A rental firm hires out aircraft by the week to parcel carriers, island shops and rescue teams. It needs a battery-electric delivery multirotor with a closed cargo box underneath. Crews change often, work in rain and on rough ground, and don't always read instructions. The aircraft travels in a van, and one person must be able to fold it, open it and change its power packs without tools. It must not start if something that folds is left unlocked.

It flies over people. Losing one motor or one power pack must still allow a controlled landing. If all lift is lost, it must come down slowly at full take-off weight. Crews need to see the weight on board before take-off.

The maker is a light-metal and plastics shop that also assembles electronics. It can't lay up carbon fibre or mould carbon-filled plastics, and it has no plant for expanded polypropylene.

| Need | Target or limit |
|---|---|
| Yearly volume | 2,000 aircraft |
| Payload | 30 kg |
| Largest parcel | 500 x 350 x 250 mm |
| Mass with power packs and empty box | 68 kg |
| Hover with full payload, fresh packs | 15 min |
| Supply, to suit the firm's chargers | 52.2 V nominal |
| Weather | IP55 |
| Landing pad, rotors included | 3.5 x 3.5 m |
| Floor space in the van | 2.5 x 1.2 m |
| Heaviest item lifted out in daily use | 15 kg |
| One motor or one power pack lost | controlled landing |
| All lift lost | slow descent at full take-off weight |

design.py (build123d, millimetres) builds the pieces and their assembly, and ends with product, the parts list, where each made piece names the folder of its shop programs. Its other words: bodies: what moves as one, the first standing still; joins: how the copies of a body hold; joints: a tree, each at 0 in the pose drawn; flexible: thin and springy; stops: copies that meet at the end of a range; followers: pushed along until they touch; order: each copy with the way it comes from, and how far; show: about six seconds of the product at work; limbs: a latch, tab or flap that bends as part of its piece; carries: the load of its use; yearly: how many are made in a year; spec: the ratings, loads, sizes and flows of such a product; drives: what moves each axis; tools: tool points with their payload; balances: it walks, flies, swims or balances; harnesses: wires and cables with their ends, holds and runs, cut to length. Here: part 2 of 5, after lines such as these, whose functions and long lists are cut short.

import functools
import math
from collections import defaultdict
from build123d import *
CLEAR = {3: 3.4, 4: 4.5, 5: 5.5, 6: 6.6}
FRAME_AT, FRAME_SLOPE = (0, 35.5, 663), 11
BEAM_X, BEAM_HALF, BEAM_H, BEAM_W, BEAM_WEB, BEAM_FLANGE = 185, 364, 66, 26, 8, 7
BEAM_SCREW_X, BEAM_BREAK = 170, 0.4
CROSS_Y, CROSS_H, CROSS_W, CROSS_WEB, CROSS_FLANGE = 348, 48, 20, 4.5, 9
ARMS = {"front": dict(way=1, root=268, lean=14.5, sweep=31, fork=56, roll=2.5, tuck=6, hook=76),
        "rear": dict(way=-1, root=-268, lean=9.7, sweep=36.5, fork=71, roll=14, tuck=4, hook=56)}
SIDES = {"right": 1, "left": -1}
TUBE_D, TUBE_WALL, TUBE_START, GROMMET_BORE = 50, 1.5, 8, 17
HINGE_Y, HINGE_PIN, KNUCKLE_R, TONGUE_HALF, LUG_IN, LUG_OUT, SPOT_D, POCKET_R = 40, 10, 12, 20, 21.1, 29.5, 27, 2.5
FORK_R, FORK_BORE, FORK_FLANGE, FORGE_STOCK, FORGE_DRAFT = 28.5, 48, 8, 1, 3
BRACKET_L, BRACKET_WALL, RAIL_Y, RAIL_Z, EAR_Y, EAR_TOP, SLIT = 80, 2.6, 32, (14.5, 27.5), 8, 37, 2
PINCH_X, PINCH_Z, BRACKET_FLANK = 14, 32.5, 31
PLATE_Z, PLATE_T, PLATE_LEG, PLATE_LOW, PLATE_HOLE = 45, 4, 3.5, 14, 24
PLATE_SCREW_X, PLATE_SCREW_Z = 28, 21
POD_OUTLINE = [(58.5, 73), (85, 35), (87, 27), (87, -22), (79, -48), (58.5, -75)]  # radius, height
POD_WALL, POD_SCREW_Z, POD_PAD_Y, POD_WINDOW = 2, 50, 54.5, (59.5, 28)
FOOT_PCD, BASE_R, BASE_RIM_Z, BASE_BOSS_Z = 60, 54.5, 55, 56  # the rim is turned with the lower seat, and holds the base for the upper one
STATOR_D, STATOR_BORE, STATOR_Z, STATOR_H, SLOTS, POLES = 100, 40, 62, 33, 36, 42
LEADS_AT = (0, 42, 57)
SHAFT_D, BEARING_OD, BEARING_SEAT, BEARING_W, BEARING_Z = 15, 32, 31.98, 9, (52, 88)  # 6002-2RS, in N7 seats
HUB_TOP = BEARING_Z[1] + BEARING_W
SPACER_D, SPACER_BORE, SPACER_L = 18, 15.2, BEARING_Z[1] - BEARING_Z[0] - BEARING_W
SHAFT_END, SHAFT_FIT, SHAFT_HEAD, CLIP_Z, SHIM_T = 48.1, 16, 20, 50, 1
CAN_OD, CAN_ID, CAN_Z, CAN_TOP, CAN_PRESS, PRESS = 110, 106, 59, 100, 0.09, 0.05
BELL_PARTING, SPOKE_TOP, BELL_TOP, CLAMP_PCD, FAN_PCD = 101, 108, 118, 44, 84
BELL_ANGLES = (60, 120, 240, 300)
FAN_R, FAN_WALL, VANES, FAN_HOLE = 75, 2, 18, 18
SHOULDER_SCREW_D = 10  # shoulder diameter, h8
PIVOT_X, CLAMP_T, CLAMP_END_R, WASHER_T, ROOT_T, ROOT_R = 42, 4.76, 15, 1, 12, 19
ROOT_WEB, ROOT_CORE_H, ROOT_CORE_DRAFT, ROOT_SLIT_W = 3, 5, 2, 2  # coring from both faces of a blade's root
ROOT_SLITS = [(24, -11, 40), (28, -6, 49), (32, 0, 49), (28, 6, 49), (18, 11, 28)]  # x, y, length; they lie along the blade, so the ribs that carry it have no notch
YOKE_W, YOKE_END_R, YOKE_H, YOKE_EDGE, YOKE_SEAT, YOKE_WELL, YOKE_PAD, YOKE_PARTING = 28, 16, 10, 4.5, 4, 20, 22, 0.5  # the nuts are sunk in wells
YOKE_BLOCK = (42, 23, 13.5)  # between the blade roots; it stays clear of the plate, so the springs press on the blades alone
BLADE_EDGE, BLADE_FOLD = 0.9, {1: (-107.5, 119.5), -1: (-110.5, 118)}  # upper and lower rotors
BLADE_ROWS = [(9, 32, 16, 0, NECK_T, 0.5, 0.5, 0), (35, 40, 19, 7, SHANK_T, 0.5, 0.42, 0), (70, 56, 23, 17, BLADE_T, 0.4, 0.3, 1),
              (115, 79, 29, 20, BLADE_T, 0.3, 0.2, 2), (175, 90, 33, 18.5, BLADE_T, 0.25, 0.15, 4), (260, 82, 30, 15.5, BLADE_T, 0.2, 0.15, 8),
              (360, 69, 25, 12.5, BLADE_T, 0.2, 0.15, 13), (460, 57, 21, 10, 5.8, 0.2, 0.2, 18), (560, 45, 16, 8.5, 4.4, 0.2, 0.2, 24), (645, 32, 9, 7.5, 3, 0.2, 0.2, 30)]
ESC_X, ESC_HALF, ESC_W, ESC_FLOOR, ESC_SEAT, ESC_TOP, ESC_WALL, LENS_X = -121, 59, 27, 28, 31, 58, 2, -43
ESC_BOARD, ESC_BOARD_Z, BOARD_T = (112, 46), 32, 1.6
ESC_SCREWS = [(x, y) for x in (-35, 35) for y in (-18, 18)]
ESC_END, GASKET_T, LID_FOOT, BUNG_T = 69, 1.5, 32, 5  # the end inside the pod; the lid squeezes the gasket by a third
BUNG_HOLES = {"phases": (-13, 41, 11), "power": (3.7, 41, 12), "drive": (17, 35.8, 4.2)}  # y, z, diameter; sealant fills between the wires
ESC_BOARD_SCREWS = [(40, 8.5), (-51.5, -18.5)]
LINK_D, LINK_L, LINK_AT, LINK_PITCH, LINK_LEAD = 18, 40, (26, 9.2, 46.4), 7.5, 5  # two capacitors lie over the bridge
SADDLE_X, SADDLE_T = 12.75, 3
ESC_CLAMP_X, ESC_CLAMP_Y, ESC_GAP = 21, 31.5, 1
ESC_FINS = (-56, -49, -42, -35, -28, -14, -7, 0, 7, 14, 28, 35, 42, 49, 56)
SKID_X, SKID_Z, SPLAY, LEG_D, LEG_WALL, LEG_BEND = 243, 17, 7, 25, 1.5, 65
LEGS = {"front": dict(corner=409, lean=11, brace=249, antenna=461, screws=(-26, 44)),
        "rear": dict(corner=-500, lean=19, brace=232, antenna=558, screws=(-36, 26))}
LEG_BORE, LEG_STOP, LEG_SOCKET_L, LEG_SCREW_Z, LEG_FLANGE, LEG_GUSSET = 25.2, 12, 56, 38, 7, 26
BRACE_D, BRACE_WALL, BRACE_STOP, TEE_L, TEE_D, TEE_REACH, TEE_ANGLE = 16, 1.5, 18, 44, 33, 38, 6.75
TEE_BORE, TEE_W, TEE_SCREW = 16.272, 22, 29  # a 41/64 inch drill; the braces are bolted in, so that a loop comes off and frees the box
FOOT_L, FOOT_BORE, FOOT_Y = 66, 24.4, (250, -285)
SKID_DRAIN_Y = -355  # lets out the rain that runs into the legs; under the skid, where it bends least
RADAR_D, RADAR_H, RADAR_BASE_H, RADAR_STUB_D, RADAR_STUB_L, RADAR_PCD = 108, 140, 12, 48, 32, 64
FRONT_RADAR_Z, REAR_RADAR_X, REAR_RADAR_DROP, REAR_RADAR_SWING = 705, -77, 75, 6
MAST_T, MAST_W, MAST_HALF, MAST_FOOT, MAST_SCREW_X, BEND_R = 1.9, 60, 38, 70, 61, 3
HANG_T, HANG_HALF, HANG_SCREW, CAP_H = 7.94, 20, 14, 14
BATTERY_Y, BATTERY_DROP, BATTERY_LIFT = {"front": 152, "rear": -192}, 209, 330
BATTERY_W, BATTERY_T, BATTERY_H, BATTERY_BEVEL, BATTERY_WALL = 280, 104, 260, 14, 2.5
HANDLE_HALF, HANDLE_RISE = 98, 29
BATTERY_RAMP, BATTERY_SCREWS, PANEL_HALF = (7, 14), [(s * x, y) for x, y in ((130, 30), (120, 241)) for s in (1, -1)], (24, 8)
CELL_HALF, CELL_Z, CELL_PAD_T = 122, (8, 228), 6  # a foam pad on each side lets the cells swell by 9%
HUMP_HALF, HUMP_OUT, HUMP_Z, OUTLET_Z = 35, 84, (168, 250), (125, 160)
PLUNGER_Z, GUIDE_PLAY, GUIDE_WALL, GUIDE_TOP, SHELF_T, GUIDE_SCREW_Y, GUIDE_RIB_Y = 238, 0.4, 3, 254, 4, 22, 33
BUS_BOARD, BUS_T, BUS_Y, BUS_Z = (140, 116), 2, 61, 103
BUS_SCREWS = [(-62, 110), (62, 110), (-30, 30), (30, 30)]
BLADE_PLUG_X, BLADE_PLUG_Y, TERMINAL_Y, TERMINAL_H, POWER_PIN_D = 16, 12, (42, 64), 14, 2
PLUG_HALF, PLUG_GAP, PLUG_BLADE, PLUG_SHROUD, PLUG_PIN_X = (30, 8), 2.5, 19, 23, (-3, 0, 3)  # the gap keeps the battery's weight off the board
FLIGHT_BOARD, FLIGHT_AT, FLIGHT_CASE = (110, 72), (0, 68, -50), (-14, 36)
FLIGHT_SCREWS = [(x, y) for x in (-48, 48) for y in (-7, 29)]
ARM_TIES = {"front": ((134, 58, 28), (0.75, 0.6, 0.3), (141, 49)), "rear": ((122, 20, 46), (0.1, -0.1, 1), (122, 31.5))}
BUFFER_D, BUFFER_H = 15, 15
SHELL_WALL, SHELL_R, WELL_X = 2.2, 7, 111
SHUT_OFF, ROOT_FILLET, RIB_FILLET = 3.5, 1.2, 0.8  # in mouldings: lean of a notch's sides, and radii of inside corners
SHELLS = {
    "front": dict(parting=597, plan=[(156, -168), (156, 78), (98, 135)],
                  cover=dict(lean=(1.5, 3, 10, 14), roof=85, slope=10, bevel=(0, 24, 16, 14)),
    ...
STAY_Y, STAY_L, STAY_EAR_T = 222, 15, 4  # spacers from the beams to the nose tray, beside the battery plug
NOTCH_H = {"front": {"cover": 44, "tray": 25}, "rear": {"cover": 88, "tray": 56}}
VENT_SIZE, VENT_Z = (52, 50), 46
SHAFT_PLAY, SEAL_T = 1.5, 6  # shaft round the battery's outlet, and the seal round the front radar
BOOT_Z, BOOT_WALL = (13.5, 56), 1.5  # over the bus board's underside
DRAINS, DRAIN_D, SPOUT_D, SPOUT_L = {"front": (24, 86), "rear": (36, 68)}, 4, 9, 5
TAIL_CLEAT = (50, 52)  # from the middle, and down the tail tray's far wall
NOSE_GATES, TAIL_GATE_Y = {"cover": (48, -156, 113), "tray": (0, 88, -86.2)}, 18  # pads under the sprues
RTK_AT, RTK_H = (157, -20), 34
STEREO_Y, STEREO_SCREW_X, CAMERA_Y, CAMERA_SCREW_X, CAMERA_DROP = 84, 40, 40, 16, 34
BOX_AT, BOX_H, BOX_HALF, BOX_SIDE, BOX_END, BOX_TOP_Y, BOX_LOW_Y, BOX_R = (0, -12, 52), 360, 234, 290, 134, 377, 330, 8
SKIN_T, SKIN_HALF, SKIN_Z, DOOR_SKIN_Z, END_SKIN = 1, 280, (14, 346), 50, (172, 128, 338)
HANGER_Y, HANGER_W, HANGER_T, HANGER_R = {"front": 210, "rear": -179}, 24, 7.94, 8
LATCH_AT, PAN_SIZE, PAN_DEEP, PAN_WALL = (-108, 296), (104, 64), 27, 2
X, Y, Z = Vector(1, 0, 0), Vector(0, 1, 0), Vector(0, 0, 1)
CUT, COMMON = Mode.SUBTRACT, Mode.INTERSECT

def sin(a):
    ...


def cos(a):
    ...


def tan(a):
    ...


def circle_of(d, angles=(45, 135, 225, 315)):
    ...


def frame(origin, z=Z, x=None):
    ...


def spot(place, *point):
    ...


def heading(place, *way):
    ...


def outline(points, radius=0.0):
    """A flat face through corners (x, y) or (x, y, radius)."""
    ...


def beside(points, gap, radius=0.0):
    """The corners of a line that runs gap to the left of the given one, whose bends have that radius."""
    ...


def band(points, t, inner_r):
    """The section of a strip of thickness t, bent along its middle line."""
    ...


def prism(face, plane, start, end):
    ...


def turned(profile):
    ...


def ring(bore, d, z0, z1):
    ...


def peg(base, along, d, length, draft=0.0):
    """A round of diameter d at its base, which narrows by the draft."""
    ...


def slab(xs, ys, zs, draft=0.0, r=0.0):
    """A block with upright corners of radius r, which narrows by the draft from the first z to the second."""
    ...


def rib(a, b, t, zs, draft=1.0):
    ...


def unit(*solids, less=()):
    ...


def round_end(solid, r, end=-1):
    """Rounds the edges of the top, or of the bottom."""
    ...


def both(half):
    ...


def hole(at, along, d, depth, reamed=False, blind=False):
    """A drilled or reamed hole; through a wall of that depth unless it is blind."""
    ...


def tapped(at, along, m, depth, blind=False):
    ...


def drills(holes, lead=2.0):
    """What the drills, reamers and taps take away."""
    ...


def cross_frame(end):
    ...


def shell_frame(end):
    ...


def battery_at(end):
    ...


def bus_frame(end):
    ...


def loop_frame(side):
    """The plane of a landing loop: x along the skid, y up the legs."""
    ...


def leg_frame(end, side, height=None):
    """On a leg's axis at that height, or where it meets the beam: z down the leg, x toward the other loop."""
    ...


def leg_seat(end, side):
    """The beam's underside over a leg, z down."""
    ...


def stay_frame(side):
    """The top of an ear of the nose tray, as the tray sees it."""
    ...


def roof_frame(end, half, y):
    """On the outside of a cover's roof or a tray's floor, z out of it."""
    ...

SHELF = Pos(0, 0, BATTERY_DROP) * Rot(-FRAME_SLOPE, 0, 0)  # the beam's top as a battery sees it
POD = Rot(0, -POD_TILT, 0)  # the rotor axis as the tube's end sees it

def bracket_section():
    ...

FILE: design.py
def pod_pins(end, side):
    """Two screws enter the tube's holes: they set the pod's roll and keep it on the arm."""
    return [Rot(-side * ARMS[end]["roll"], 0, 0) * frame(Y * (s * BRACKET_FLANK), Y * s) for s in (1, -1)]


def bracket_holes(end, side):
    holes = [tapped(spot(POD, x, s * RAIL_Y, z), Y * -s, 5, 9.8, blind=True) for s in (1, -1) for x in both(PLATE_SCREW_X) for z in both(PLATE_SCREW_Z)]
    holes += [tapped(pin.position, heading(pin, -Z), 5, BRACKET_FLANK - TUBE_D / 2) for pin in pod_pins(end, side)]
    holes += [hole((x, EAR_Y, PINCH_Z), -Y, CLEAR[4], EAR_Y - SLIT / 2) for x in both(PINCH_X)]
    return holes + [tapped((x, -EAR_Y, PINCH_Z), Y, 4, EAR_Y - SLIT / 2) for x in both(PINCH_X)]


def pod_bracket(end, side):
    section = Plane.YZ * bracket_section()
    with BuildPart() as bracket:
        extrude(section, BRACKET_L / 2, both=True)
        add(peg((-BRACKET_L / 2, 0, 0), X, TUBE_D + 1, 1, 45), mode=CUT)  # lead-in
        add([slab(both(BRACKET_L), both(SLIT / 2), (0, EAR_TOP + 1)), *drills(bracket_holes(end, side))], mode=CUT)
    return bracket.part


def make_pod_bracket_front_right():
    return pod_bracket("front", 1)


def make_pod_bracket_front_left():
    return pod_bracket("front", -1)


def make_pod_bracket_rear_right():
    return pod_bracket("rear", 1)


def make_pod_bracket_rear_left():
    return pod_bracket("rear", -1)


def motor_plate_section():
    out = RAIL_Y + PLATE_LEG
    half = [(RAIL_Y, PLATE_Z - PLATE_T, 2), (RAIL_Y, PLATE_LOW, 1), (out, PLATE_LOW, 1), (out, PLATE_Z, 3)]
    return half + [(-y, z, r) for y, z, r in half[::-1]]


def motor_plate_holes():
    holes = [hole((*p, PLATE_Z), -Z, CLEAR[6], PLATE_T) for p in circle_of(FOOT_PCD)] + [hole((0, 0, PLATE_Z), -Z, PLATE_HOLE, PLATE_T)]
    return holes + [hole((x, s * (RAIL_Y + PLATE_LEG), PLATE_SCREW_Z), Y * -s, CLEAR[5], PLATE_LEG) for s in (1, -1) for x in both(PLATE_SCREW_X)]


def make_motor_plate():
    with BuildPart() as plate:
        with BuildSketch(Plane.YZ):
            add(outline(motor_plate_section()))
        extrude(amount=BRACKET_L / 2, both=True)
        add(drills(motor_plate_holes()), mode=CUT)
    return plate.part


def pod_body(inset):
    line = beside(POD_OUTLINE, -inset, 8)
    return turned([(0, line[0][1]), *line, (0, line[-1][1])])


def pod_wells(inset):
    return [peg((0, POD_PAD_Y + inset, z), Y, 12 - 2 * inset, 35, -2) for z in both(POD_SCREW_Z)]


def pod_window():
    return POD.inverse() * Plane.XZ.location * slab((-120, -47), both(POD_WINDOW[1]), (-POD_WINDOW[0], 1), -SHUT_OFF)


@functools.cache
def make_pod_cover_left():
    with BuildPart() as wells:
        add(pod_wells(0))
        add(pod_body(POD_WALL / 2), mode=COMMON)
    with BuildPart() as cover:
        with BuildSketch(Plane.XZ):
            add(outline(beside(POD_OUTLINE, 0, 8) + beside(POD_OUTLINE, -POD_WALL, 8)[::-1]))
        revolve(axis=Axis.Z, revolution_arc=180)
        add(wells.part)
        fillet(cover.edges(Select.NEW), ROOT_FILLET)
        add([*pod_wells(POD_WALL), pod_window()], mode=CUT)
        add([peg((0, POD_PAD_Y - 1, z), Y, CLEAR[3], 5) for z in both(POD_SCREW_Z)], mode=CUT)
    return cover.part


def make_pod_cover_right():
    return mirror(make_pod_cover_left(), Plane.XZ)


# ---------------------------------------------------------------- motor

def base_casting():
    low, web = PLATE_Z - 0.4, PLATE_Z + 2.5
    seat, bore = STATOR_BORE / 2, BEARING_OD / 2
    with BuildPart() as base:
        add(turned([(bore - 0.3, low), (BASE_R + 0.7, low), (BASE_R + 0.4, BASE_RIM_Z), (BASE_R - 2.4, BASE_RIM_Z), (BASE_R - 2.8, web, 1), (seat + 2.6, web, 1.5),
                    (seat + 2.2, STATOR_Z + 0.4), (seat + 1, STATOR_Z + 0.4), (seat + 0.3, HUB_TOP + 0.4), (bore - 0.3, HUB_TOP + 0.4), (bore - 0.7, BEARING_Z[1] + 0.4),
                    (bore - 1.3, BEARING_Z[1] + 0.4), (bore - 1.9, 75), (bore - 1.3, BEARING_Z[0] + BEARING_W - 0.4), (bore - 0.9, BEARING_Z[0] + BEARING_W - 0.4)]))
        with BuildSketch(Plane.XY.offset(low)):  # windows for cooling air and the phase leads
            with PolarLocations(0, 4):
                add(outline([(27, -10), (41, -23), (47, -11), (47, 11), (41, 23), (27, 10)], 3))
        extrude(amount=4, taper=-2, mode=CUT)
        with PolarLocations(0, 4, 45):
            add(peg((FOOT_PCD / 2, 0, low), Z, 12, BASE_BOSS_Z - low, 2))
            add(rib((seat, 0), (BASE_R - 1.5, 0), 4, (low, BASE_RIM_Z - 1), 2))
            add(peg((FOOT_PCD / 2, 0, BASE_BOSS_Z), -Z, 4.8, BASE_BOSS_Z - low, 2), mode=CUT)
        with PolarLocations(0, 2):
            add(slab(both(4.2), (47.5, BASE_R - 1), (low, BASE_RIM_Z), 1))  # pads for the pod covers
    return base.part


def base_holes():
    return [tapped((*p, PLATE_Z), Z, 6, BASE_BOSS_Z - PLATE_Z) for p in circle_of(FOOT_PCD)] + [tapped((0, s * POD_PAD_Y, POD_SCREW_Z), Y * -s, 3, 7) for s in (1, -1)]


def make_motor_base():
    seat, bore, low = STATOR_BORE / 2 - 0.03, BEARING_SEAT / 2, BEARING_Z[0] + BEARING_W
    with BuildPart() as base:
        add(base_casting())
        add(turned([(0, low), (bore, low), (bore, PLATE_Z + 0.5), (bore + 0.5, PLATE_Z), (BASE_R, PLATE_Z), (BASE_R, 60), (60, 60), (60, 40), (0, 40)]), mode=CUT)  # foot, rim and lower seat
        add(turned([(0, BEARING_Z[1]), (bore, BEARING_Z[1]), (bore, HUB_TOP - 0.5), (bore + 0.5, HUB_TOP), (seat - 0.5, HUB_TOP), (seat, HUB_TOP - 0.5),
                    (seat, STATOR_Z), (25, STATOR_Z), (25, 100), (0, 100)]), mode=CUT)  # upper seat and stator seat
        add(drills(base_holes()), mode=CUT)
    return base.part


def make_stator_core():
    r = STATOR_D / 2
    with BuildPart() as core:
        with BuildSketch(Plane.XY.offset(STATOR_Z)):
            Circle(r)
            Circle(STATOR_BORE / 2, mode=CUT)
            with PolarLocations(0, SLOTS, 180 / SLOTS):
                Polygon((35, -1.3), (48, -2.5), (r + 1, -0.1), (r + 1, 0.1), (48, 2.5), (35, 1.3), align=None, mode=CUT)
            with PolarLocations(27.5, 12):
                Circle(4.5, mode=CUT)  # air passages
        extrude(amount=STATOR_H)
        add(peg((0, 0, STATOR_Z), Z, STATOR_BORE + 1.2, 1, 45), mode=CUT)
    return core.part


def make_stator_winding():
    top = STATOR_Z + STATOR_H
    with BuildPart() as coil:
        with BuildSketch(Plane.YZ.offset(36)):
            add(outline([(-2.9, STATOR_Z - 4), (2.9, STATOR_Z - 4), (2.9, top + 2), (1.2, top + 3.6), (-1.2, top + 3.6), (-2.9, top + 2)]))
            with Locations((0, STATOR_Z + STATOR_H / 2)):
                Rectangle(3.6, STATOR_H, mode=CUT)
        extrude(amount=11.4)
    with BuildPart() as winding:
        add(ring(76, 92, LEADS_AT[2], STATOR_Z - 3.5))  # laced connections
        with PolarLocations(0, SLOTS):
            add(coil.part)
    return winding.part


def make_magnet_ring():
    with BuildPart() as magnets:
        with BuildSketch(Plane.XY.offset(STATOR_Z)):
            Circle(CAN_ID / 2 - 0.04)
            Circle(STATOR_D / 2 + 0.5, mode=CUT)
            with PolarLocations(STATOR_D / 2, POLES):
                Rectangle(5, 1, mode=CUT)
        extrude(amount=STATOR_H)
    return magnets.part


def make_rotor_can():
    with BuildPart() as can:
        add(ring(CAN_ID, CAN_OD, CAN_Z, CAN_TOP))
        chamfer(can.edges().filter_by(GeomType.CIRCLE).group_by(Axis.Z)[-1], 0.4)
    return can.part


def bell_casting():
    r, fit = CAN_OD / 2, SHAFT_FIT / 2
    with BuildPart() as bell:
        add(turned([(50, HUB_TOP - 0.4), (CAN_ID / 2 + 0.4, HUB_TOP - 0.4), (CAN_ID / 2 + 0.5, CAN_TOP - 0.4), (r - 0.1, CAN_TOP - 0.4), (r, BELL_PARTING),
                    (r - 0.1, 103), (50, 103), (49.8, BELL_PARTING)]))  # rim
        add(turned([(fit - 0.3, HUB_TOP - 0.4), (10, HUB_TOP - 0.4), (12.6, BELL_PARTING), (12, BELL_TOP + 0.4), (fit - 0.3, BELL_TOP + 0.4), (fit - 0.8, 107)]))  # hub
        with PolarLocations(0, 6):
            add(rib((10, 0), (r - 1, 0), 5, (BELL_PARTING, SPOKE_TOP), 3))
        with Locations(*[Rot(0, 0, a) for a in BELL_ANGLES]):
            add(peg((CLAMP_PCD / 2, 0, BELL_PARTING), Z, 11, BELL_TOP + 0.4 - BELL_PARTING, 1.5))
            add(rib((10, 0), (CLAMP_PCD / 2, 0), 4, (BELL_PARTING, BELL_TOP - 2), 2))
            add(peg((FAN_PCD / 2, 0, BELL_PARTING), Z, 8, SPOKE_TOP - BELL_PARTING, 3))
            add(peg((CLAMP_PCD / 2, 0, BELL_PARTING), Z, 3.3, BELL_TOP + 0.4 - BELL_PARTING, -1.3), mode=CUT)
    return bell.part


def bell_holes():
    return ([tapped((*p, BELL_TOP), -Z, 5, BELL_TOP - BELL_PARTING) for p in circle_of(CLAMP_PCD, BELL_ANGLES)]
            + [tapped((*p, SPOKE_TOP), -Z, 3, SPOKE_TOP - BELL_PARTING) for p in circle_of(FAN_PCD, BELL_ANGLES)])


def make_rotor_bell():
    spigot, fit = (CAN_ID + CAN_PRESS) / 2, SHAFT_FIT / 2
    with BuildPart() as bell:
        add(bell_casting())
        add(turned([(0, 90), (60, 90), (60, CAN_TOP), (spigot, CAN_TOP), (spigot, HUB_TOP + 0.5), (spigot - 0.5, HUB_TOP), (fit, HUB_TOP), (fit, BELL_TOP - 0.5),
                    (fit + 0.5, BELL_TOP), (30, BELL_TOP), (30, 125), (0, 125)]), mode=CUT)
        add(drills(bell_holes()), mode=CUT)
    return bell.part


def shaft_profile():
    r, fit, head = SHAFT_D / 2, (SHAFT_FIT + PRESS) / 2, SHAFT_HEAD / 2 - 0.05  # groove for DIN 471 15 x 1
    return [(0, SHAFT_END), (r - 0.5, SHAFT_END), (r, SHAFT_END + 0.6), (r, CLIP_Z), (7.15, CLIP_Z), (7.15, CLIP_Z + 1.1), (r, CLIP_Z + 1.1),
            (r, HUB_TOP + 0.5), (fit, HUB_TOP + 2), (fit, BELL_TOP), (head, BELL_TOP), (head, BELL_TOP + 4), (0, BELL_TOP + 4)]


def make_motor_shaft():
    with BuildPart() as shaft:
        with BuildSketch(Plane.XZ):
            Polygon(*shaft_profile(), align=None)
        revolve(axis=Axis.Z)
    return shaft.part


def make_bearing_spacer():
    with BuildPart() as spacer:
        with BuildSketch():
            Circle(SPACER_D / 2)
            Circle(SPACER_BORE / 2, mode=CUT)
        extrude(amount=SPACER_L)
    return spacer.part


def make_bearing_cover():
    """Trapped between the motor plate and the bearing's outer ring."""
    pilot, rim, skirt = PLATE_HOLE / 2 - 0.1, BEARING_SEAT / 2 + 0.04, BEARING_Z[0] - PLATE_Z - 0.1
    with BuildPart() as cover:
        with BuildSketch(Plane.XZ.shift_origin((0, 0, PLATE_Z))):
            Polygon((0, -3), (pilot - 0.3, -3), (pilot, 0), (rim, 0), (rim, 1.5), (rim - 0.4, skirt), (rim - 1.8, skirt), (rim - 2, 2),
                    (pilot - 1.6, 2), (pilot - 1.9, -1.3), (0, -1.3), align=None)
        revolve(axis=Axis.Z)
    return cover.part


FAN_LINE = [(29.5, SPOKE_TOP), (55, SPOKE_TOP), (60, SPOKE_TOP + 3), (FAN_R - 1, SPOKE_TOP - 3)]  # underside of the disc


def make_cooling_cover():
    """A radial fan that draws air through the stator."""
    with BuildPart() as vane:
        add(rib((CAN_OD / 2 + 1.5, 0), (FAN_R - 1.5, 0), 1.5, (SPOKE_TOP + 5, CAN_TOP + 0.5)))
        add(turned([(FAN_LINE[0][0], 90), (FAN_R, 90), *beside(FAN_LINE, FAN_WALL / 2)[::-1]]), mode=COMMON)
    with BuildPart() as cover:
        add(turned(beside(FAN_LINE, 0, 3) + beside(FAN_LINE, FAN_WALL, 3)[::-1]))
        with PolarLocations(0, VANES, 10):
            add(vane.part)
        with Locations(*[(*p, SPOKE_TOP) for p in circle_of(FAN_PCD, BELL_ANGLES)]):
            Hole(CLEAR[3] / 2)
        add([peg((x, 0, SPOKE_TOP), Z, FAN_HOLE, FAN_WALL, -3) for x in both(PIVOT_X)], mode=CUT)  # for the heads of the blade pivots
    return cover.part


# ---------------------------------------------------------------- rotor

def pivot_holes():
    return [hole((x, 0, CLAMP_T), -Z, SHOULDER_SCREW_D + 0.02, CLAMP_T, reamed=True) for x in both(PIVOT_X)]


def make_clamp_plate():
    tip = PIVOT_X + CLAMP_END_R
    with BuildPart() as plate:
        with BuildSketch():
            add(outline([(-tip, -11), (-14, -29), (14, -29), (tip, -11), (tip, 11), (14, 29), (-14, 29), (-tip, 11)], CLAMP_END_R))
            Circle(SHAFT_HEAD / 2 + 0.05, mode=CUT)
            with Locations(*circle_of(CLAMP_PCD, BELL_ANGLES)):
                Circle(CLEAR[5] / 2, mode=CUT)
        extrude(amount=CLAMP_T)
        add(drills(pivot_holes()), mode=CUT)
    return plate.part


@functools.cache
def yoke_forging():
    length, width, drop = YOKE_BLOCK
    with BuildPart() as hollow:
        with BuildSketch(Plane.XY.offset(-drop)):
            SlotOverall(length - 8, width - 8)
        extrude(amount=drop, taper=5)
        fillet(hollow.edges().group_by(Axis.Z)[-1], 4)
    with BuildPart() as yoke:
        with BuildSketch(Plane.XY.offset(YOKE_PARTING)) as plan:
            Rectangle(2 * PIVOT_X, YOKE_W)
            with GridLocations(2 * PIVOT_X, 0, 2, 1):
                Circle(YOKE_END_R)
            fillet([v for v in plan.vertices() if abs(v.Y) > 1], 30)
        extrude(amount=YOKE_H - YOKE_PARTING, taper=FORGE_DRAFT)
        fillet(yoke.edges().group_by(Axis.Z)[-1], YOKE_EDGE)
        with BuildSketch(Plane.XY.offset(YOKE_PARTING)):
            SlotOverall(length, width)
        extrude(amount=-drop - YOKE_PARTING, taper=FORGE_DRAFT)
        fillet([e for e in yoke.edges().filter_by_position(Axis.Z, 0.4, 0.6) if abs(e.center().X) < length / 2 + 1 and abs(e.center().Y) < width / 2 + 1], 2)
        add(hollow.part, mode=CUT)
        fillet(yoke.edges().group_by(Axis.Z)[0], 1.5)
        add([peg((x, 0, YOKE_PARTING), -Z, YOKE_PAD + 1, YOKE_PARTING + FORGE_STOCK, 45) for x in both(PIVOT_X)])
    return yoke.part


def yoke_holes():
    return [hole((x, 0, 0), Z, SHOULDER_SCREW_D + 0.02, YOKE_H, reamed=True) for x in both(PIVOT_X)]


def make_clamp_yoke():
    with BuildPart() as yoke:
        add(yoke_forging())
        with GridLocations(2 * PIVOT_X, 0, 2, 1):
            add([peg((0, 0, 0), -Z, SPOT_D, 2 * FORGE_STOCK), peg((0, 0, YOKE_SEAT), Z, YOKE_WELL, YOKE_H)], mode=CUT)
        add(drills(yoke_holes()), mode=CUT)
    return yoke.part


def blade_section(x, chord, lead, pitch, thick, crest, belly, rise):
    """An aerofoil that leads toward +y, with a narrow land on both edges. Outboard its thickness lies well forward: lift doesn't twist it, and flutter sets in only over 3,000 rpm."""
    def point(u, share):
        y = lead - u * chord * cos(pitch)
        fullness = math.sqrt(u / crest * ((1 - u) / (1 - crest)) ** (1 / crest - 1))
        return Vector(x, y, rise + y * tan(pitch) + math.copysign(BLADE_EDGE / 2, share) + share * (thick - BLADE_EDGE) * fullness)
    steps = (0, 0.04, 0.14, 0.33, 0.55, 0.8, 1)
    top, under = ([point(u, share) for u in steps] for share in (1 - belly, -belly))
    knots = [u ** 0.8 for u in steps]
    return Wire([Edge.make_spline(top, parameters=knots), Edge.make_line(top[-1], under[-1]),
                 Edge.make_spline(under, parameters=knots), Edge.make_line(under[0], top[0])])


@functools.cache
def blade_foil():
    return Solid.make_loft([blade_section(*row) for row in BLADE_ROWS])


@functools.cache
def make_blade_ccw():
    with BuildPart() as root:
        add(turned([(SHOULDER_SCREW_D / 2 + 0.15, -ROOT_T / 2), (11, -ROOT_T / 2), (ROOT_R - 0.3, -2.7), (ROOT_R - 0.1, 0), (ROOT_R - 0.3, 2.7), (11, ROOT_T / 2),
                    (SHOULDER_SCREW_D / 2 + 0.15, ROOT_T / 2), (SHOULDER_SCREW_D / 2 + 0.08, 0)]).rotate(Axis.Z, 180))
        add(slab((-ROOT_R, 2 - ROOT_R), both(2.5), (0, 2.5)))  # pad for the gate
    with BuildPart() as blade:
        add([root.part, blade_foil()])
        for s in (1, -1):  # coring round the eye: round pockets behind it, slits along the shank
            add([peg((*p, s * ROOT_WEB / 2), Z * s, 5.8, ROOT_CORE_H, -ROOT_CORE_DRAFT) for p in circle_of(24.4, range(90, 271, 36))], mode=CUT)
            for x, y, length in ROOT_SLITS:
                for h in (0, ROOT_CORE_H):
                    with BuildSketch(Pos(x, y, s * (ROOT_WEB / 2 + h))):
                        Ellipse(length / 2 + h * tan(ROOT_CORE_DRAFT), ROOT_SLIT_W / 2 + h * tan(ROOT_CORE_DRAFT))
                loft(ruled=True, mode=CUT)
    return blade.part


def make_blade_cw():
    return mirror(make_blade_ccw(), Plane.XZ)


# ---------------------------------------------------------------- speed controller

def sink_casting():
    """A finned floor with two saddles; a pair of them clamps the tube."""
    with BuildPart() as sink:
        add([rib((x, 1 - ESC_W), (x, ESC_W - 1), 2.4, (ESC_FLOOR, 14), 2) for x in ESC_FINS])
        add([peg((*p, ESC_FLOOR), -Z, 7.5, 5, 3) for p in ESC_SCREWS + ESC_BOARD_SCREWS])
        add(peg((-ESC_HALF, 0, 0), X, TUBE_D + 2, 2 * ESC_HALF), mode=CUT)
        add(slab((-ESC_HALF, ESC_END), both(ESC_W), (ESC_SEAT, ESC_FLOOR), 2, 2))
        for x in both(ESC_CLAMP_X):
            add(rib((x, -ESC_CLAMP_Y), (x, ESC_CLAMP_Y), 5, (ESC_SEAT, ESC_GAP), 1.5))
            add([peg((x, y, ESC_SEAT), -Z, 10, ESC_SEAT - ESC_GAP, 1.2) for y in both(ESC_CLAMP_Y)])
        add([peg((*p, ESC_SEAT), Z, 7, ESC_BOARD_Z - ESC_SEAT, 3) for p in ESC_SCREWS + ESC_BOARD_SCREWS])
        add(peg((-ESC_HALF, 0, 0), X, TUBE_D, 2 * ESC_HALF), mode=CUT)
    return sink.part


def sink_holes():
    holes = [tapped((*p, ESC_BOARD_Z), -Z, 3, depth, blind=True) for places, depth in ((ESC_SCREWS, 5.4), (ESC_BOARD_SCREWS, 4.2)) for p in places]
    holes += [hole((x, ESC_CLAMP_Y, ESC_GAP), Z, CLEAR[4], ESC_SEAT - ESC_GAP) for x in both(ESC_CLAMP_X)]
    return holes + [tapped((x, -ESC_CLAMP_Y, ESC_GAP), Z, 4, 10, blind=True) for x in both(ESC_CLAMP_X)]


def make_controller_sink():
    with BuildPart() as sink:
        add(sink_casting())
        add(drills(sink_holes()), mode=CUT)
    return sink.part


def lid_section(inset):
    foot, top, r = ESC_W - inset, ESC_W - 1 - inset, 5 - inset
    return outline([(-foot, LID_FOOT), (foot, LID_FOOT), (top, ESC_TOP - inset, r), (-top, ESC_TOP - inset, r)])


def lid_wells(inset, top):
    low = ESC_BOARD_Z + BOARD_T + inset
    return [peg((*p, low), Z, 8.8 - 1.3 * inset, top - low, -0.7) for p in ESC_SCREWS]


def make_controller_lid():
    with BuildPart() as lid:
        with BuildSketch(Plane.YZ.offset(LENS_X)):
            add(lid_section(0))
            add(lid_section(ESC_WALL), mode=CUT)
        extrude(amount=ESC_END - LENS_X)
        add(lid_wells(0, ESC_TOP - 1))
        add(lid_wells(ESC_WALL, ESC_TOP + 1), mode=CUT)
        with Locations(*[(*p, ESC_TOP) for p in ESC_SCREWS]):
            Hole(CLEAR[3] / 2)
    return lid.part


def lens_body(inset):
    with BuildPart() as body:
        add(prism(lid_section(inset), Plane.YZ, -ESC_HALF, LENS_X))
        side = [(inset - ESC_HALF, ESC_SEAT), (0, ESC_SEAT), (0, ESC_TOP + 1 - inset), (inset + 2 - ESC_HALF, ESC_TOP + 1 - inset, 11 - inset)]
        add(prism(outline(side), Plane.XZ, -40, 40), mode=COMMON)
    return body.part


def make_lamp_lens():
    with BuildPart() as lens:
        add(lens_body(0))
        add(lens_body(ESC_WALL), mode=CUT)
    return lens.part


def make_controller_gasket():
    with BuildPart() as gasket:
        add(slab((-ESC_HALF, ESC_END), both(ESC_W), (0, GASKET_T), r=1))
        add(slab((2.5 - ESC_HALF, ESC_END - BUNG_T), both(ESC_W - 3), (0, GASKET_T), r=1), mode=CUT)
    return gasket.part


def make_controller_bung():
    """Shuts the lid's end and grips the leads; the lid squeezes it."""
    with BuildPart() as bung:
        extrude(lid_section(ESC_WALL - 0.4), BUNG_T, taper=1)
        add([peg((y, z, 0), Z, d, BUNG_T, -1) for y, z, d in BUNG_HOLES.values()], mode=CUT)
    return bung.part


def make_capacitor_saddle():
    _, y, z = LINK_AT
    with BuildPart() as saddle:
        add(slab(both(16), (ESC_BOARD_Z + BOARD_T, z - 5), (0, SADDLE_T), r=0.5))
        add([peg((s * y, z, 0), Z, LINK_D, SADDLE_T) for s in (1, -1)], mode=CUT)
    return saddle.part


def bare_board(size, t, holes, d, centre=(0, 0)):
    with BuildPart() as board:
        with BuildSketch():
            with Locations(centre):
                Rectangle(*size)
            with Locations(*holes):
                Circle(d / 2, mode=CUT)
        extrude(amount=t)
    return board.part


def make_controller_board():
    return bare_board(ESC_BOARD, BOARD_T, ESC_SCREWS + ESC_BOARD_SCREWS, 3.2)


def pin_field(x, y, columns):
    return [(x + 4.5 * (i - columns // 2), y + 4.5 * j) for i in range(columns) for j in (-1, 0, 1)]


POWER_PINS = [pin_field(x, BLADE_PLUG_Y, 5) for x in both(BLADE_PLUG_X)] + [pin_field(0, y, 3) for y in TERMINAL_Y]


def make_bus_board():
    with BuildPart() as board:
        add(bare_board(BUS_BOARD, BUS_T, BUS_SCREWS, 3.2, (0, BUS_BOARD[1] / 2)))
        with Locations(*sum(POWER_PINS, [])):
            Hole(POWER_PIN_D / 2)
    return board.part


def make_flight_board():
    return bare_board(FLIGHT_BOARD, BOARD_T, FLIGHT_SCREWS, 4.3)


def flight_case(inset):
    return slab(both(41 - inset), (FLIGHT_CASE[0] + inset, FLIGHT_CASE[1] - inset), (0, 12 - inset), 3, 5 - inset)


def make_flight_cover():
    with BuildPart() as cover:
        add(slab(both(FLIGHT_BOARD[0] / 2), FLIGHT_CASE, (0, 2.5), 3, 5))
        add(flight_case(0))
        add([rib((x, FLIGHT_CASE[0] + 3), (x, FLIGHT_CASE[1] - 3), 2.4, (11, 21), 2) for x in range(-35, 36, 7)])
        add(flight_case(2), mode=CUT)
        with Locations(*FLIGHT_SCREWS):
            Hole(CLEAR[4] / 2)
    return cover.part


# ---------------------------------------------------------------- nose and tail

def shell_walls(end, half):
    """For each wall of the right half: the middle of its foot, its outward normal, and its bevel."""
    plan, s = SHELLS[end]["plan"], SHELLS[end][half]
    corners = [Vector(-plan[0][0], plan[0][1]), *(Vector(*p) for p in plan), Vector(-plan[-1][0], plan[-1][1])]
    up = Z if half == "cover" else -Z
    return [((a + b) / 2, (b - a).normalized().cross(Z) * cos(lean) + up * sin(lean), bevel) for a, b, lean, bevel in zip(corners, corners[1:], s["lean"], s["bevel"])]


@functools.cache
def shell_body(end, half, inset):
    """The faceted body of a cover or tray, inset from its skin."""
    roof = Plane(roof_frame(end, half, 0))
    facets = [(roof.origin, roof.z_dir)]
    for foot, normal, bevel in shell_walls(end, half):
        rise = (roof.z_dir - normal * roof.z_dir.dot(normal)).normalized()
        eaves = foot + rise * ((roof.origin - foot).dot(roof.z_dir) / rise.dot(roof.z_dir))
        facets += [(foot, normal)] + [(eaves - rise * bevel, (normal + roof.z_dir).normalized())] * bool(bevel)
    facets += [(Vector(-p.X, p.Y, p.Z), Vector(-n.X, n.Y, n.Z)) for p, n in facets if n.X > 0.01]
    with BuildPart() as body:
        add(slab(both(250), both(250), (0, 200 if half == "cover" else -200)))
        for point, normal in facets:
            split(bisect_by=Plane(point - normal * inset, z_dir=-normal))
        fillet([e for e in body.edges() if abs(e.center().Z) > 1], SHELL_R - inset)
    return body.part


def shell_wells(end, half, inset):
    """Two wells reach the crossbeam, and take the screws."""
    up = 1 if half == "cover" else -1
    seat = cross_frame(end).position.Z - SHELLS[end]["parting"] + up * CROSS_H / 2
    return [peg((x, 0, seat + up * inset), Z * up, 14 - 2 * inset, 110, -1) for x in both(WELL_X)]


def well_seats(end, half):
    up = 1 if half == "cover" else -1
    return [frame((x, 0, cross_frame(end).position.Z - SHELLS[end]["parting"] + up * (CROSS_H / 2 + SHELL_WALL)), Z * up) for x in both(WELL_X)]


def shell(end, half, bosses):
    with BuildPart() as inside:
        add(bosses)
        add(shell_body(end, half, SHELL_WALL / 2), mode=COMMON)
        add(shell_wells(end, half, 0))
        split(bisect_by=Plane(roof_frame(end, half, 0)).offset(-SHELL_WALL / 2), keep=Keep.BOTTOM)
    with BuildPart() as piece:
        add(shell_body(end, half, 0))
        add(shell_body(end, half, SHELL_WALL), mode=CUT)
        add(inside.part)
        fillet(piece.edges(Select.NEW), ROOT_FILLET)
        add(shell_wells(end, half, SHELL_WALL), mode=CUT)
        add([seat * peg((0, 0, 1), -Z, CLEAR[4], 5) for seat in well_seats(end, half)], mode=CUT)
    return piece.part

def shell_notches(end, half):
    """Open to the parting: ways for the beams, the cables and the battery's outlet."""
    near, up = SHELLS[end]["plan"][0][1], 1 if half == "cover" else -1
    high = NOTCH_H[end][half]
    inner = 128 if end == "front" else 122
    notches = [slab((s * inner, s * 240), (near - 20, 14 if end == "front" else 26), (-up, up * high), 3) for s in (1, -1)]
    sill = spot(bus_frame(end), 0, 0, BOOT_Z[0] - 0.5).Z - SHELLS[end]["parting"]
    return notches + [slab(both(HUMP_HALF + 4.5), (near - 20, near + 5.5), (sill, 1), -SHUT_OFF)] * (half == "tray")


def outlet_shaft(end, out):
    """The battery's outlet comes down a shaft of the cover, which keeps rain off the bus board."""
    far = (shell_frame(end).inverse() * battery_at(end)).position.Y + HUMP_OUT + SHAFT_PLAY
    return slab(both(HUMP_HALF + SHAFT_PLAY + out), (far - 60, far + out), (0, 130), -1, 2 + out)


def boot_tub(out):
    gap = SHAFT_PLAY + SHELL_WALL + 0.6 + out
    return slab(both(HUMP_HALF + gap), (-50, HUMP_OUT - BUS_Y + gap), (BOOT_Z[0] + BOOT_WALL - out, BOOT_Z[1]), -1, 3 + out)


def boot_mouth():
    """The side toward the battery is open."""
    low, high = BOOT_Z[0], BOOT_Z[1] + 5
    return prism(outline([(-100, low), (1, low), (1 + (high - low) * tan(SHUT_OFF), high), (-100, high)]), Plane.YZ, -100, 100)


def make_plug_boot():
    """Grips the battery plug, catches what runs down the shaft, and spills it over the tray's sill."""
    with BuildPart() as boot:
        add(boot_tub(BOOT_WALL))
        add(boot_tub(0), mode=CUT)
        add(boot_mouth(), mode=CUT)
        add(slab(both(HUMP_HALF + 4), (-6.5, 2), (BOOT_Z[0], BOOT_Z[0] + BOOT_WALL)))
        add(Pos(0, BLADE_PLUG_Y) * slab(*(both(half - 0.2) for half in PLUG_HALF), BOOT_Z, r=1.8), mode=CUT)
    return boot.part


def make_radar_seal():
    with BuildPart() as seal:
        add(ring(RADAR_D - 5, RADAR_D + 7, 0, SEAL_T))
    return seal.part


def bus_bosses(end):
    board = shell_frame(end).inverse() * bus_frame(end)
    return [spot(board, *p, 0) for p in BUS_SCREWS]


def buffer_seats():
    return [Vector(*FLIGHT_AT) + Vector(*p, -BUFFER_H) for p in FLIGHT_SCREWS]


def radar_collar(inset):
    top = FRONT_RADAR_Z - 1 - SHELLS["front"]["parting"]
    return peg((0, 0, top), -Z, RADAR_D + 7 - 2 * inset, 42, -14)


def roof_holes(half, y, screw_x):
    """Two screws and a lead of a unit on the nose."""
    seat = roof_frame("front", half, y)
    return [hole(spot(seat, x, 0, 0), heading(seat, -Z), d, SHELL_WALL) for x, d in ((-screw_x, CLEAR[3]), (screw_x, CLEAR[3]), (0, 13))]


@functools.cache
def nose_cover_moulding():
    with BuildPart() as collar:
        add(radar_collar(0))
        add(shell_body("front", "cover", SHELL_WALL / 2), mode=CUT)
    with BuildPart() as cover:
        add([shell("front", "cover", outlet_shaft("front", SHELL_WALL)), peg(NOSE_GATES["cover"], -Z, 6, 2, -5)])
        add(collar.part)
        fillet(cover.edges(Select.NEW), ROOT_FILLET)
        add([radar_collar(SHELL_WALL), outlet_shaft("front", 0), *shell_notches("front", "cover")], mode=CUT)
    return cover.part


def make_nose_cover():
    with BuildPart() as cover:
        add(nose_cover_moulding())
        add(drills(roof_holes("cover", STEREO_Y, STEREO_SCREW_X)), mode=CUT)
    return cover.part


def stay_ear(side):
    y, floor = stay_frame(side).position.Y, -NOTCH_H["front"]["tray"]
    with BuildPart() as ear:
        add([slab((side * 148.6, side * 177), (y - 7.5, y + 7), (floor, floor + rise), 1, 2) for rise in both(6)])
        add(stay_frame(side) * slab(both(40), both(40), (-STAY_EAR_T, 0)), mode=COMMON)
    return ear.part


def nose_tray_holes():
    return roof_holes("tray", CAMERA_Y, CAMERA_SCREW_X) + [hole(stay_frame(s).position, heading(stay_frame(s), -Z), CLEAR[4], STAY_EAR_T) for s in (1, -1)]


@functools.cache
def tray_moulding(end):
    mounts = buffer_seats() if end == "front" else []
    drains = [spot(roof_frame(end, "tray", DRAINS[end][1]), x, 0, 0) for x in both(DRAINS[end][0])]
    (_, _, z), _, (x, y) = ARM_TIES[end]
    with BuildPart() as posts:
        add([shell_frame(end).inverse() * bus_frame(end) * slab((px - 3.5, px + 3.5), (y - 1.2, y + 1.2), (z + 8, -40), -0.6) for px in both(x)])
        add([unit(peg(p, -Z, 10, 50, -0.6), less=[peg(p, -Z, 5, 50, 0.6)]) for p in mounts])
        add(unit(shell_body(end, "tray", SHELL_WALL / 2), slab(both(150), both(200), (-1, 50))), mode=COMMON)
    with BuildPart() as tray:
        add(shell(end, "tray", [peg(p, -Z, 6, 50, -0.6) for p in bus_bosses(end)]))
        add([peg(p, -Z, 2.4, 9, 0.5) for p in bus_bosses(end)], mode=CUT)
        add(shell_notches(end, "tray"), mode=CUT)
        add(posts.part)
        if end == "front":
            add([stay_ear(1), stay_ear(-1), peg(NOSE_GATES["tray"], Z, 6, 2, -5)])
        else:
            add([peg(p + Z, -Z, SPOUT_D, SPOUT_L + 1, 5) for p in drains])
        add([peg(p + Z * 4, -Z, DRAIN_D, SPOUT_L + 5, 1) for p in drains], mode=CUT)
    return tray.part


def make_nose_tray():
    with BuildPart() as tray:
        add(tray_moulding("front"))
        add(drills(nose_tray_holes()), mode=CUT)
    return tray.part


def tail_cleats():
    """Inside the far wall, z inward: two clips for the low radar's lead."""
    foot, normal, _ = shell_walls("rear", "tray")[-1]
    down = normal.cross(X)
    return [frame(foot + X * x + down * TAIL_CLEAT[1] - normal * SHELL_WALL, -normal, down) for x in both(TAIL_CLEAT[0])]


def tail_tray_holes():
    """The sprue is drilled out, and leaves a third drain."""
    sprue = hole(spot(roof_frame("rear", "tray", TAIL_GATE_Y), 0, 0, SPOUT_L), Z, 5.5, SPOUT_L + SHELL_WALL)
    return [sprue] + [hole(spot(seat, 0, 0, -SHELL_WALL), heading(seat, Z), CLEAR[4], SHELL_WALL) for seat in tail_cleats()]


def make_tail_tray():
    with BuildPart() as tray:
        add(tray_moulding("rear"))
        add(drills(tail_tray_holes()), mode=CUT)
    return tray.part


def vent_frame(side):
    foot, normal, _ = shell_walls("rear", "cover")[2]
    rise = (Z - normal * normal.Z).normalized()
    p, n = foot + rise * VENT_Z, Vector(side * normal.X, normal.Y, normal.Z)
    return frame((side * p.X, p.Y, p.Z), n, Z.cross(n))


def vent_window(side, out=20):
    return frame(vent_frame(side).position, X * side, Y) * slab(both(14.5), both(VENT_SIZE[1] / 2 - 7), (-20, out), -1, 3)


@functools.cache
def make_tail_cover():
    with BuildPart() as cover:
        add(shell("rear", "cover", outlet_shaft("rear", SHELL_WALL)))
        add([outlet_shaft("rear", 0), *shell_notches("rear", "cover"), vent_window(1), vent_window(-1)], mode=CUT)
        add([peg((x, RTK_AT[1], SHELLS["rear"]["cover"]["roof"] + 1), -Z, 12.4, SHELL_WALL + 2) for x in both(RTK_AT[0])], mode=CUT)
    return cover.part


def make_vent_grille():
    with BuildPart() as grille:
        with BuildSketch():
            RectangleRounded(*VENT_SIZE, 6)
            with GridLocations(0, 7, 1, 5):
                SlotOverall(VENT_SIZE[0] - 14, 3.2, mode=CUT)
        extrude(amount=SKIN_T)
    return grille.part


# ---------------------------------------------------------------- batteries

def battery_body(inset):
    """Half a battery: y up from its underside, z out from the seam."""
    w, t = BATTERY_W / 2 - inset, BATTERY_T / 2
    levels = [(0, 0, 0), (t - BATTERY_BEVEL - 0.41 * inset, 0.5, 0.5), (t - inset, BATTERY_BEVEL - 0.59 * inset, 3)]

    def section(z, dx, dy):  # the ramps on the lower corners push the latch pin back
        side = [(w - dx - BATTERY_RAMP[0], inset + dy), (w - dx, inset + dy + BATTERY_RAMP[1]), (w - dx, BATTERY_H - inset - dy)]
        return (Pos(0, 0, z) * outline(side + [(-x, y) for x, y in side[::-1]], 8 - inset)).outer_wire()

    body = Solid.make_loft([section(*level) for level in levels], True)
    body = body.fillet(BATTERY_WALL + ROOT_FILLET - inset, [e for e in body.edges().filter_by(Plane.XY) if e.center().Z > 1])
    grooves = [slab((s * (w - 5.4), s * 160), (PLUNGER_Z - 2.8 - inset, PLUNGER_Z + 2.8 + inset), (0, 60), -1) for s in (1, -1)]  # for the latch pin, in either bay
    return unit(body, less=grooves)


def battery_hump(inset):
    hump = slab(both(HUMP_HALF - inset), (HUMP_Z[0] + inset, HUMP_Z[1] - inset), (BATTERY_T / 2 - 4, HUMP_OUT - inset), 2, 7 - inset)
    return round_end(hump, BATTERY_WALL + ROOT_FILLET - inset)


def battery_wells(inset):
    return [peg((*p, inset), Z, 11 - 1.8 * inset, BATTERY_T / 2, -0.6) for p in BATTERY_SCREWS]


def panel_notch():
    return slab(both(PANEL_HALF[0] + 0.2), (BATTERY_H - 5, BATTERY_H + 2), (PANEL_HALF[1] + 0.2, -1), -SHUT_OFF)


def battery_shell(outlet):
    arch = (HANDLE_HALF ** 2 + HANDLE_RISE ** 2) / (2 * HANDLE_RISE)
    centre = (0, BATTERY_H + HANDLE_RISE - arch, 0)
    with BuildPart() as handle:
        add(peg(centre, Z, 2 * arch, 13, 2))
        add(peg(centre, Z, 2 * arch - 9, 13, -2), mode=CUT)
        add(slab(both(150), (BATTERY_H - 2, 400), (0, 20)), mode=COMMON)
    with BuildPart() as posts:
        add([peg((*p, 0), Z, 6, BATTERY_T / 2, -0.6) for p in BATTERY_SCREWS] if outlet else battery_wells(0))
        add(battery_body(BATTERY_WALL / 2), mode=COMMON)
    with BuildPart() as half:
        add([battery_body(0), handle.part])
        if outlet:
            add(battery_hump(0))
            fillet(half.edges(Select.NEW), ROOT_FILLET)
        add([rib((x, 20), (x, BATTERY_H - 20), 2, (BATTERY_T / 2 - 1, BATTERY_T / 2 + 1.5), 5) for x in (-105, -85, -65, 65, 85, 105)])
        add([battery_body(BATTERY_WALL)] + [battery_hump(BATTERY_WALL)] * outlet, mode=CUT)
        add(posts.part)
        add(panel_notch(), mode=CUT)
        if outlet:
            add([slab(both(HUMP_HALF - 1.8), OUTLET_Z, (40, 60)), *(peg((*p, 0), Z, 2.4, 9, 0.5) for p in BATTERY_SCREWS)], mode=CUT)
        else:
            add(peg((0, BATTERY_H / 2, BATTERY_T / 2 - 1), Z, 6, 2.5, 5))  # pad for the gate, level with the ribs
            add(battery_wells(BATTERY_WALL) + [peg((*p, 0), Z, 3.2, 4) for p in BATTERY_SCREWS], mode=CUT)
    return half.part


def make_battery_outlet_shell():
    return battery_shell(True)


def make_battery_plain_shell():
    return battery_shell(False)


def make_cell_pad():
    with BuildPart() as pad:
        add(slab(both(CELL_HALF), CELL_Z, (0, CELL_PAD_T), r=14))
        add(slab(both(HUMP_HALF), (OUTLET_Z[0] - 2, OUTLET_Z[1] + 2), (0, CELL_PAD_T), r=3), mode=CUT)
    return pad.part


def guide_line(inset):
    """The face of a guide toward the battery, seen from above."""
    x, y = BATTERY_W / 2 + GUIDE_PLAY, BATTERY_T / 2 - BATTERY_BEVEL - 0.2
    return beside([(x - 10, -y - 10.4), (x, -y), (x, y), (x - 10, y + 10.4)], -inset, GUIDE_WALL / 2)


@functools.cache
def guide_moulding(latch):
    """A trough for the battery's bevelled side, with a ledge under it and a shelf on the beam."""
    back = BATTERY_W / 2 + GUIDE_PLAY + GUIDE_WALL

    def on_back(edges, half, low):
        return [e for e in edges if abs(e.center().X - back) < 0.01 and abs(e.center().Y) < half and low < round(e.center().Z) < GUIDE_TOP]

    with BuildPart() as shelf:
        add([Plane.YZ * rib((y, BATTERY_DROP - 20), (y, GUIDE_TOP - 1), 3, (back - 1, BEAM_X - 4)) for y in both(GUIDE_RIB_Y)])  # gussets
        add(SHELF * prism(outline([(back - 1, 1), (BEAM_X - 5, 1), (back - 1, 36)]), Plane.XZ, -60, 60), mode=COMMON)
        add(SHELF * Plane.YZ.location * slab(both(37), (-0.18, SHELF_T + 0.28), (back - 1, BEAM_X - 2), 0.6))
        fillet([e for e in shelf.edges(Select.NEW) if e.length > 10 and e.center().X > back], RIB_FILLET)
    with BuildPart() as guide:
        add(prism(outline(guide_line(0) + guide_line(GUIDE_WALL)[::-1]), Plane.XY, -SHELF_T, GUIDE_TOP))
        add([Plane.YZ * rib((y, -2), (y, BATTERY_DROP + 2 - y * tan(FRAME_SLOPE)), 2.4, (back - 1, back + 9)) for y in (0, *both(GUIDE_RIB_Y))])
        add([Plane.YZ * rib((-GUIDE_RIB_Y, z), (GUIDE_RIB_Y, z), 2.4, (back - 1, back + 7)) for z in (2, 50, 100)])
        fillet(on_back(guide.edges(), 36, -SHELF_T), RIB_FILLET)
        add(shelf.part)
        fillet([e for e in on_back(guide.edges(), GUIDE_RIB_Y, 0) if Plane(SHELF).to_local_coords(e.center()).Z > SHELF_T], RIB_FILLET)
        add(Plane.YZ * slab(both(36), (-SHELF_T + 0.2, 0.1), (back - 1, 116), 0.6))  # ledge
        if latch:
            add(peg((back - 1, 0, PLUNGER_Z), X, 17, 15, 1.5))
            fillet(guide.edges(Select.NEW), ROOT_FILLET)
            add(peg((back + 15, 0, PLUNGER_Z), -X, 8.8, 20, 1), mode=CUT)
    return guide.part


def guide_holes(side):
    return ([hole(spot(SHELF, side * BEAM_SCREW_X, y, SHELF_T), heading(SHELF, -Z), CLEAR[5], SHELF_T) for y in both(GUIDE_SCREW_Y)]
            + [tapped((BATTERY_W / 2 + GUIDE_PLAY + 17, 0, PLUNGER_Z), -X, 10, 17)] * (side > 0))


def guide_blank(side):
    return guide_moulding(True) if side > 0 else guide_moulding(False).mirror(Plane.YZ)


def battery_guide(side):
    with BuildPart() as guide:
        add(guide_blank(side))
        add(drills(guide_holes(side)), mode=CUT)
    return guide.part


def make_battery_guide_right():
    return battery_guide(1)


def make_battery_guide_left():
    return battery_guide(-1)


# ---------------------------------------------------------------- landing frame

def loop_corners():
    tops = [spot(loop_frame(1).inverse() * leg_frame(end, 1), 0, 0, LEG_STOP) for end in LEGS]
    return [(tops[0].X, tops[0].Y), (LEGS["front"]["corner"], 0), (LEGS["rear"]["corner"], 0), (tops[1].X, tops[1].Y)]


def leg_screw(end, side):
    """On the leg's axis inside its socket; z points out along the set screw, in the loop's plane."""
    leg = leg_frame(end, side)
    return frame(spot(leg, 0, 0, LEG_SCREW_Z), heading(loop_frame(side), Z).cross(heading(leg, Z)) * -ARMS[end]["way"])


def loop_holes():
    screws = [loop_frame(1).inverse() * leg_screw(end, 1) for end in LEGS]
    return [hole(spot(s, 0, 0, LEG_D / 2), heading(s, -Z), 3.3, LEG_WALL + 0.5) for s in screws] + [hole((SKID_DRAIN_Y, -LEG_D / 2, 0), Y, DRAIN_D, LEG_WALL + 0.5)]


def make_landing_loop():
    with BuildPart() as loop:
        with BuildLine():
            path = FilletPolyline(*loop_corners(), radius=LEG_BEND)
        with BuildSketch(Plane(path @ 0, z_dir=path % 0)):
            Circle(LEG_D / 2)
            Circle(LEG_D / 2 - LEG_WALL, mode=CUT)
        sweep(path=path)
        add(drills(loop_holes()), mode=CUT)
    return loop.part


def leg_socket_casting(end, side):
    seat = leg_frame(end, side).inverse() * leg_seat(end, side)
    a, b = LEGS[end]["screws"]
    middle = spot(seat.inverse(), 0, 0, LEG_GUSSET).X
    lines = [((a - 20, y), (b + 20, y)) for y in both(10)]
    with BuildPart() as gussets:
        add([rib(*(tuple(spot(seat, *p, 0))[:2] for p in ends), 4.4, (-25, 45)) for ends in lines])
        add(rib(*((spot(seat, 0, y, 0).X, 0) for y in both(10)), 13, (-25, 45)))
        add(seat * prism(outline([(a - 3, 0), (b + 3, 0), (b - 3, 9), (middle + 8, LEG_GUSSET), (middle - 8, LEG_GUSSET), (a + 3, 9)]), Plane.XZ, -30, 30), mode=COMMON)
    with BuildPart() as socket:
        add(peg((0, 0, LEG_SOCKET_L), -Z, LEG_D + 7, LEG_SOCKET_L + 12, -1))
        add([seat * slab((a - 10, b + 10), both(13), (0, LEG_FLANGE), 27, 9), gussets.part])
        split(bisect_by=Plane(seat))
        add(turned([(0, -15), (10.4, -15), (11, LEG_STOP + 0.5), (11.7, LEG_STOP + 0.5), (12.4, LEG_SOCKET_L + 1), (0, LEG_SOCKET_L + 1)]), mode=CUT)
    return socket.part


def leg_socket_holes(end, side):
    local = leg_frame(end, side).inverse()
    seat, screw = local * leg_seat(end, side), local * leg_screw(end, side)
    return [hole(spot(seat, s, 0, 0), heading(seat, Z), CLEAR[6], LEG_FLANGE) for s in LEGS[end]["screws"]] + [tapped(spot(screw, 0, 0, 16.3), heading(screw, -Z), 3, 4.5)]


def leg_socket(end, side):
    with BuildPart() as socket:
        add(leg_socket_casting(end, side))
        add([peg((0, 0, LEG_STOP), Z, LEG_BORE, LEG_SOCKET_L), peg((0, 0, LEG_SOCKET_L), -Z, LEG_BORE + 1, 1, 45)], mode=CUT)
        add(drills(leg_socket_holes(end, side)), mode=CUT)
    return socket.part


def make_leg_socket_front_right():
    return leg_socket("front", 1)


def make_leg_socket_front_left():
    return leg_socket("front", -1)


def make_leg_socket_rear_right():
    return leg_socket("rear", 1)


def make_leg_socket_rear_left():
    return leg_socket("rear", -1)


def tee_section():
    with BuildSketch() as section:
        Circle(TEE_D / 2)
        with Locations((TEE_REACH / 2, 0)):
            RectangleRounded(TEE_REACH, TEE_W, 2)
        Circle(LEG_BORE / 2, mode=CUT)
    return section.face()


TEE_WAY = Vector(cos(TEE_ANGLE), 0, -sin(TEE_ANGLE))


def tee_holes():
    return [hole(TEE_WAY * TEE_SCREW + Y * (TEE_W / 2), -Y, 4.2, TEE_W)]


def tee_screw(end, side):
    """On the brace's axis; z points away from the box."""
    return leg_frame(end, side, LEGS[end]["brace"]) * frame(TEE_WAY * TEE_SCREW, Y * (side * ARMS[end]["way"]))


def make_brace_tee():
    section = tee_section()
    with BuildPart() as tee:
        extrude(section, TEE_L / 2, both=True)
        add([peg(TEE_WAY * BRACE_STOP, TEE_WAY, TEE_BORE, 30), *drills(tee_holes())], mode=CUT)
    return tee.part


def brace_half(end):
    return round(leg_frame(end, 1, LEGS[end]["brace"]).position.X - BRACE_STOP - 0.7, 1)


def brace_holes(end):
    screws = [brace_frame(end).inverse() * tee_screw(end, side) for side in SIDES.values()]
    return [hole(spot(s, 0, 0, BRACE_D / 2), heading(s, -Z), 4.2, BRACE_D) for s in screws]


def brace(end):
    with BuildPart() as tube:
        with BuildSketch(Plane.YZ):
            Circle(BRACE_D / 2)
            Circle(BRACE_D / 2 - BRACE_WALL, mode=CUT)
        extrude(amount=brace_half(end), both=True)
        add(drills(brace_holes(end)), mode=CUT)
    return tube.part


def make_front_brace():
    return brace("front")


def make_rear_brace():
    return brace("rear")


def make_skid_foot():
    with BuildPart() as foot:
        with BuildSketch(Plane.YZ):
            Circle(SKID_Z)
            Circle(FOOT_BORE / 2, mode=CUT)
        extrude(amount=FOOT_L / 2, both=True)
    return foot.part


def mast_line():
    low = cross_frame("front").position.Z + CROSS_H / 2 - FRONT_RADAR_Z + MAST_T / 2
    return [(-MAST_FOOT, low), (-MAST_HALF, low), (-MAST_HALF, -MAST_T / 2), (MAST_HALF, -MAST_T / 2), (MAST_HALF, low), (MAST_FOOT, low)]


def make_radar_mast():
    with BuildPart() as mast:
        with BuildSketch(Plane.XZ):
            add(band(mast_line(), MAST_T, BEND_R))
        extrude(amount=MAST_W / 2, both=True)
        Hole(RADAR_STUB_D / 2 + 0.5)
        with Locations(*circle_of(RADAR_PCD), (-MAST_SCREW_X, 0), (MAST_SCREW_X, 0)):
            Hole(CLEAR[4] / 2)
    return mast.part


def radar_bracket_blank():
    with BuildSketch() as blank:
        Circle(RADAR_PCD / 2 + 11)
        add(outline([(-HANG_HALF, 0), (HANG_HALF, 0), (HANG_HALF, REAR_RADAR_DROP - SLIT / 2, 1), (-HANG_HALF, REAR_RADAR_DROP - SLIT / 2, 1)]))
        Circle(RADAR_STUB_D / 2 + 0.5, mode=CUT)
        with Locations((0, REAR_RADAR_DROP)):
            Circle(BRACE_D / 2, mode=CUT)
    return blank.face()


def radar_bracket_holes():
    return ([hole((*p, HANG_T), -Z, CLEAR[4], HANG_T) for p in circle_of(RADAR_PCD)]
            + [tapped((x, REAR_RADAR_DROP - SLIT / 2, HANG_T / 2), -Y, 4, 12, blind=True) for x in both(HANG_SCREW)])


def make_radar_bracket():
    blank = radar_bracket_blank()
    with BuildPart() as bracket:
        extrude(blank, HANG_T, dir=Z)
        add(drills(radar_bracket_holes()), mode=CUT)
    return bracket.part


def radar_cap_blank():
    with BuildSketch() as blank:
        add(outline([(-HANG_HALF, SLIT / 2), (HANG_HALF, SLIT / 2), (HANG_HALF, CAP_H), (-HANG_HALF, CAP_H)], 1))
        Circle(BRACE_D / 2, mode=CUT)
    return blank.face()


def radar_cap_holes():
    return [hole((x, CAP_H, HANG_T / 2), -Y, CLEAR[4], CAP_H) for x in both(HANG_SCREW)]


def make_radar_clamp_cap():
    blank = radar_cap_blank()
    with BuildPart() as cap:
        extrude(blank, HANG_T, dir=Z)
        add(drills(radar_cap_holes()), mode=CUT)
    return cap.part


# ---------------------------------------------------------------- cargo box

LATCH = frame((-BOX_HALF - SKIN_T, *LATCH_AT), -X, -Y)  # on the door's skin: y up, z out
HANGER_BOLTS = [y - BOX_AT[1] for y in HANGER_Y.values()]
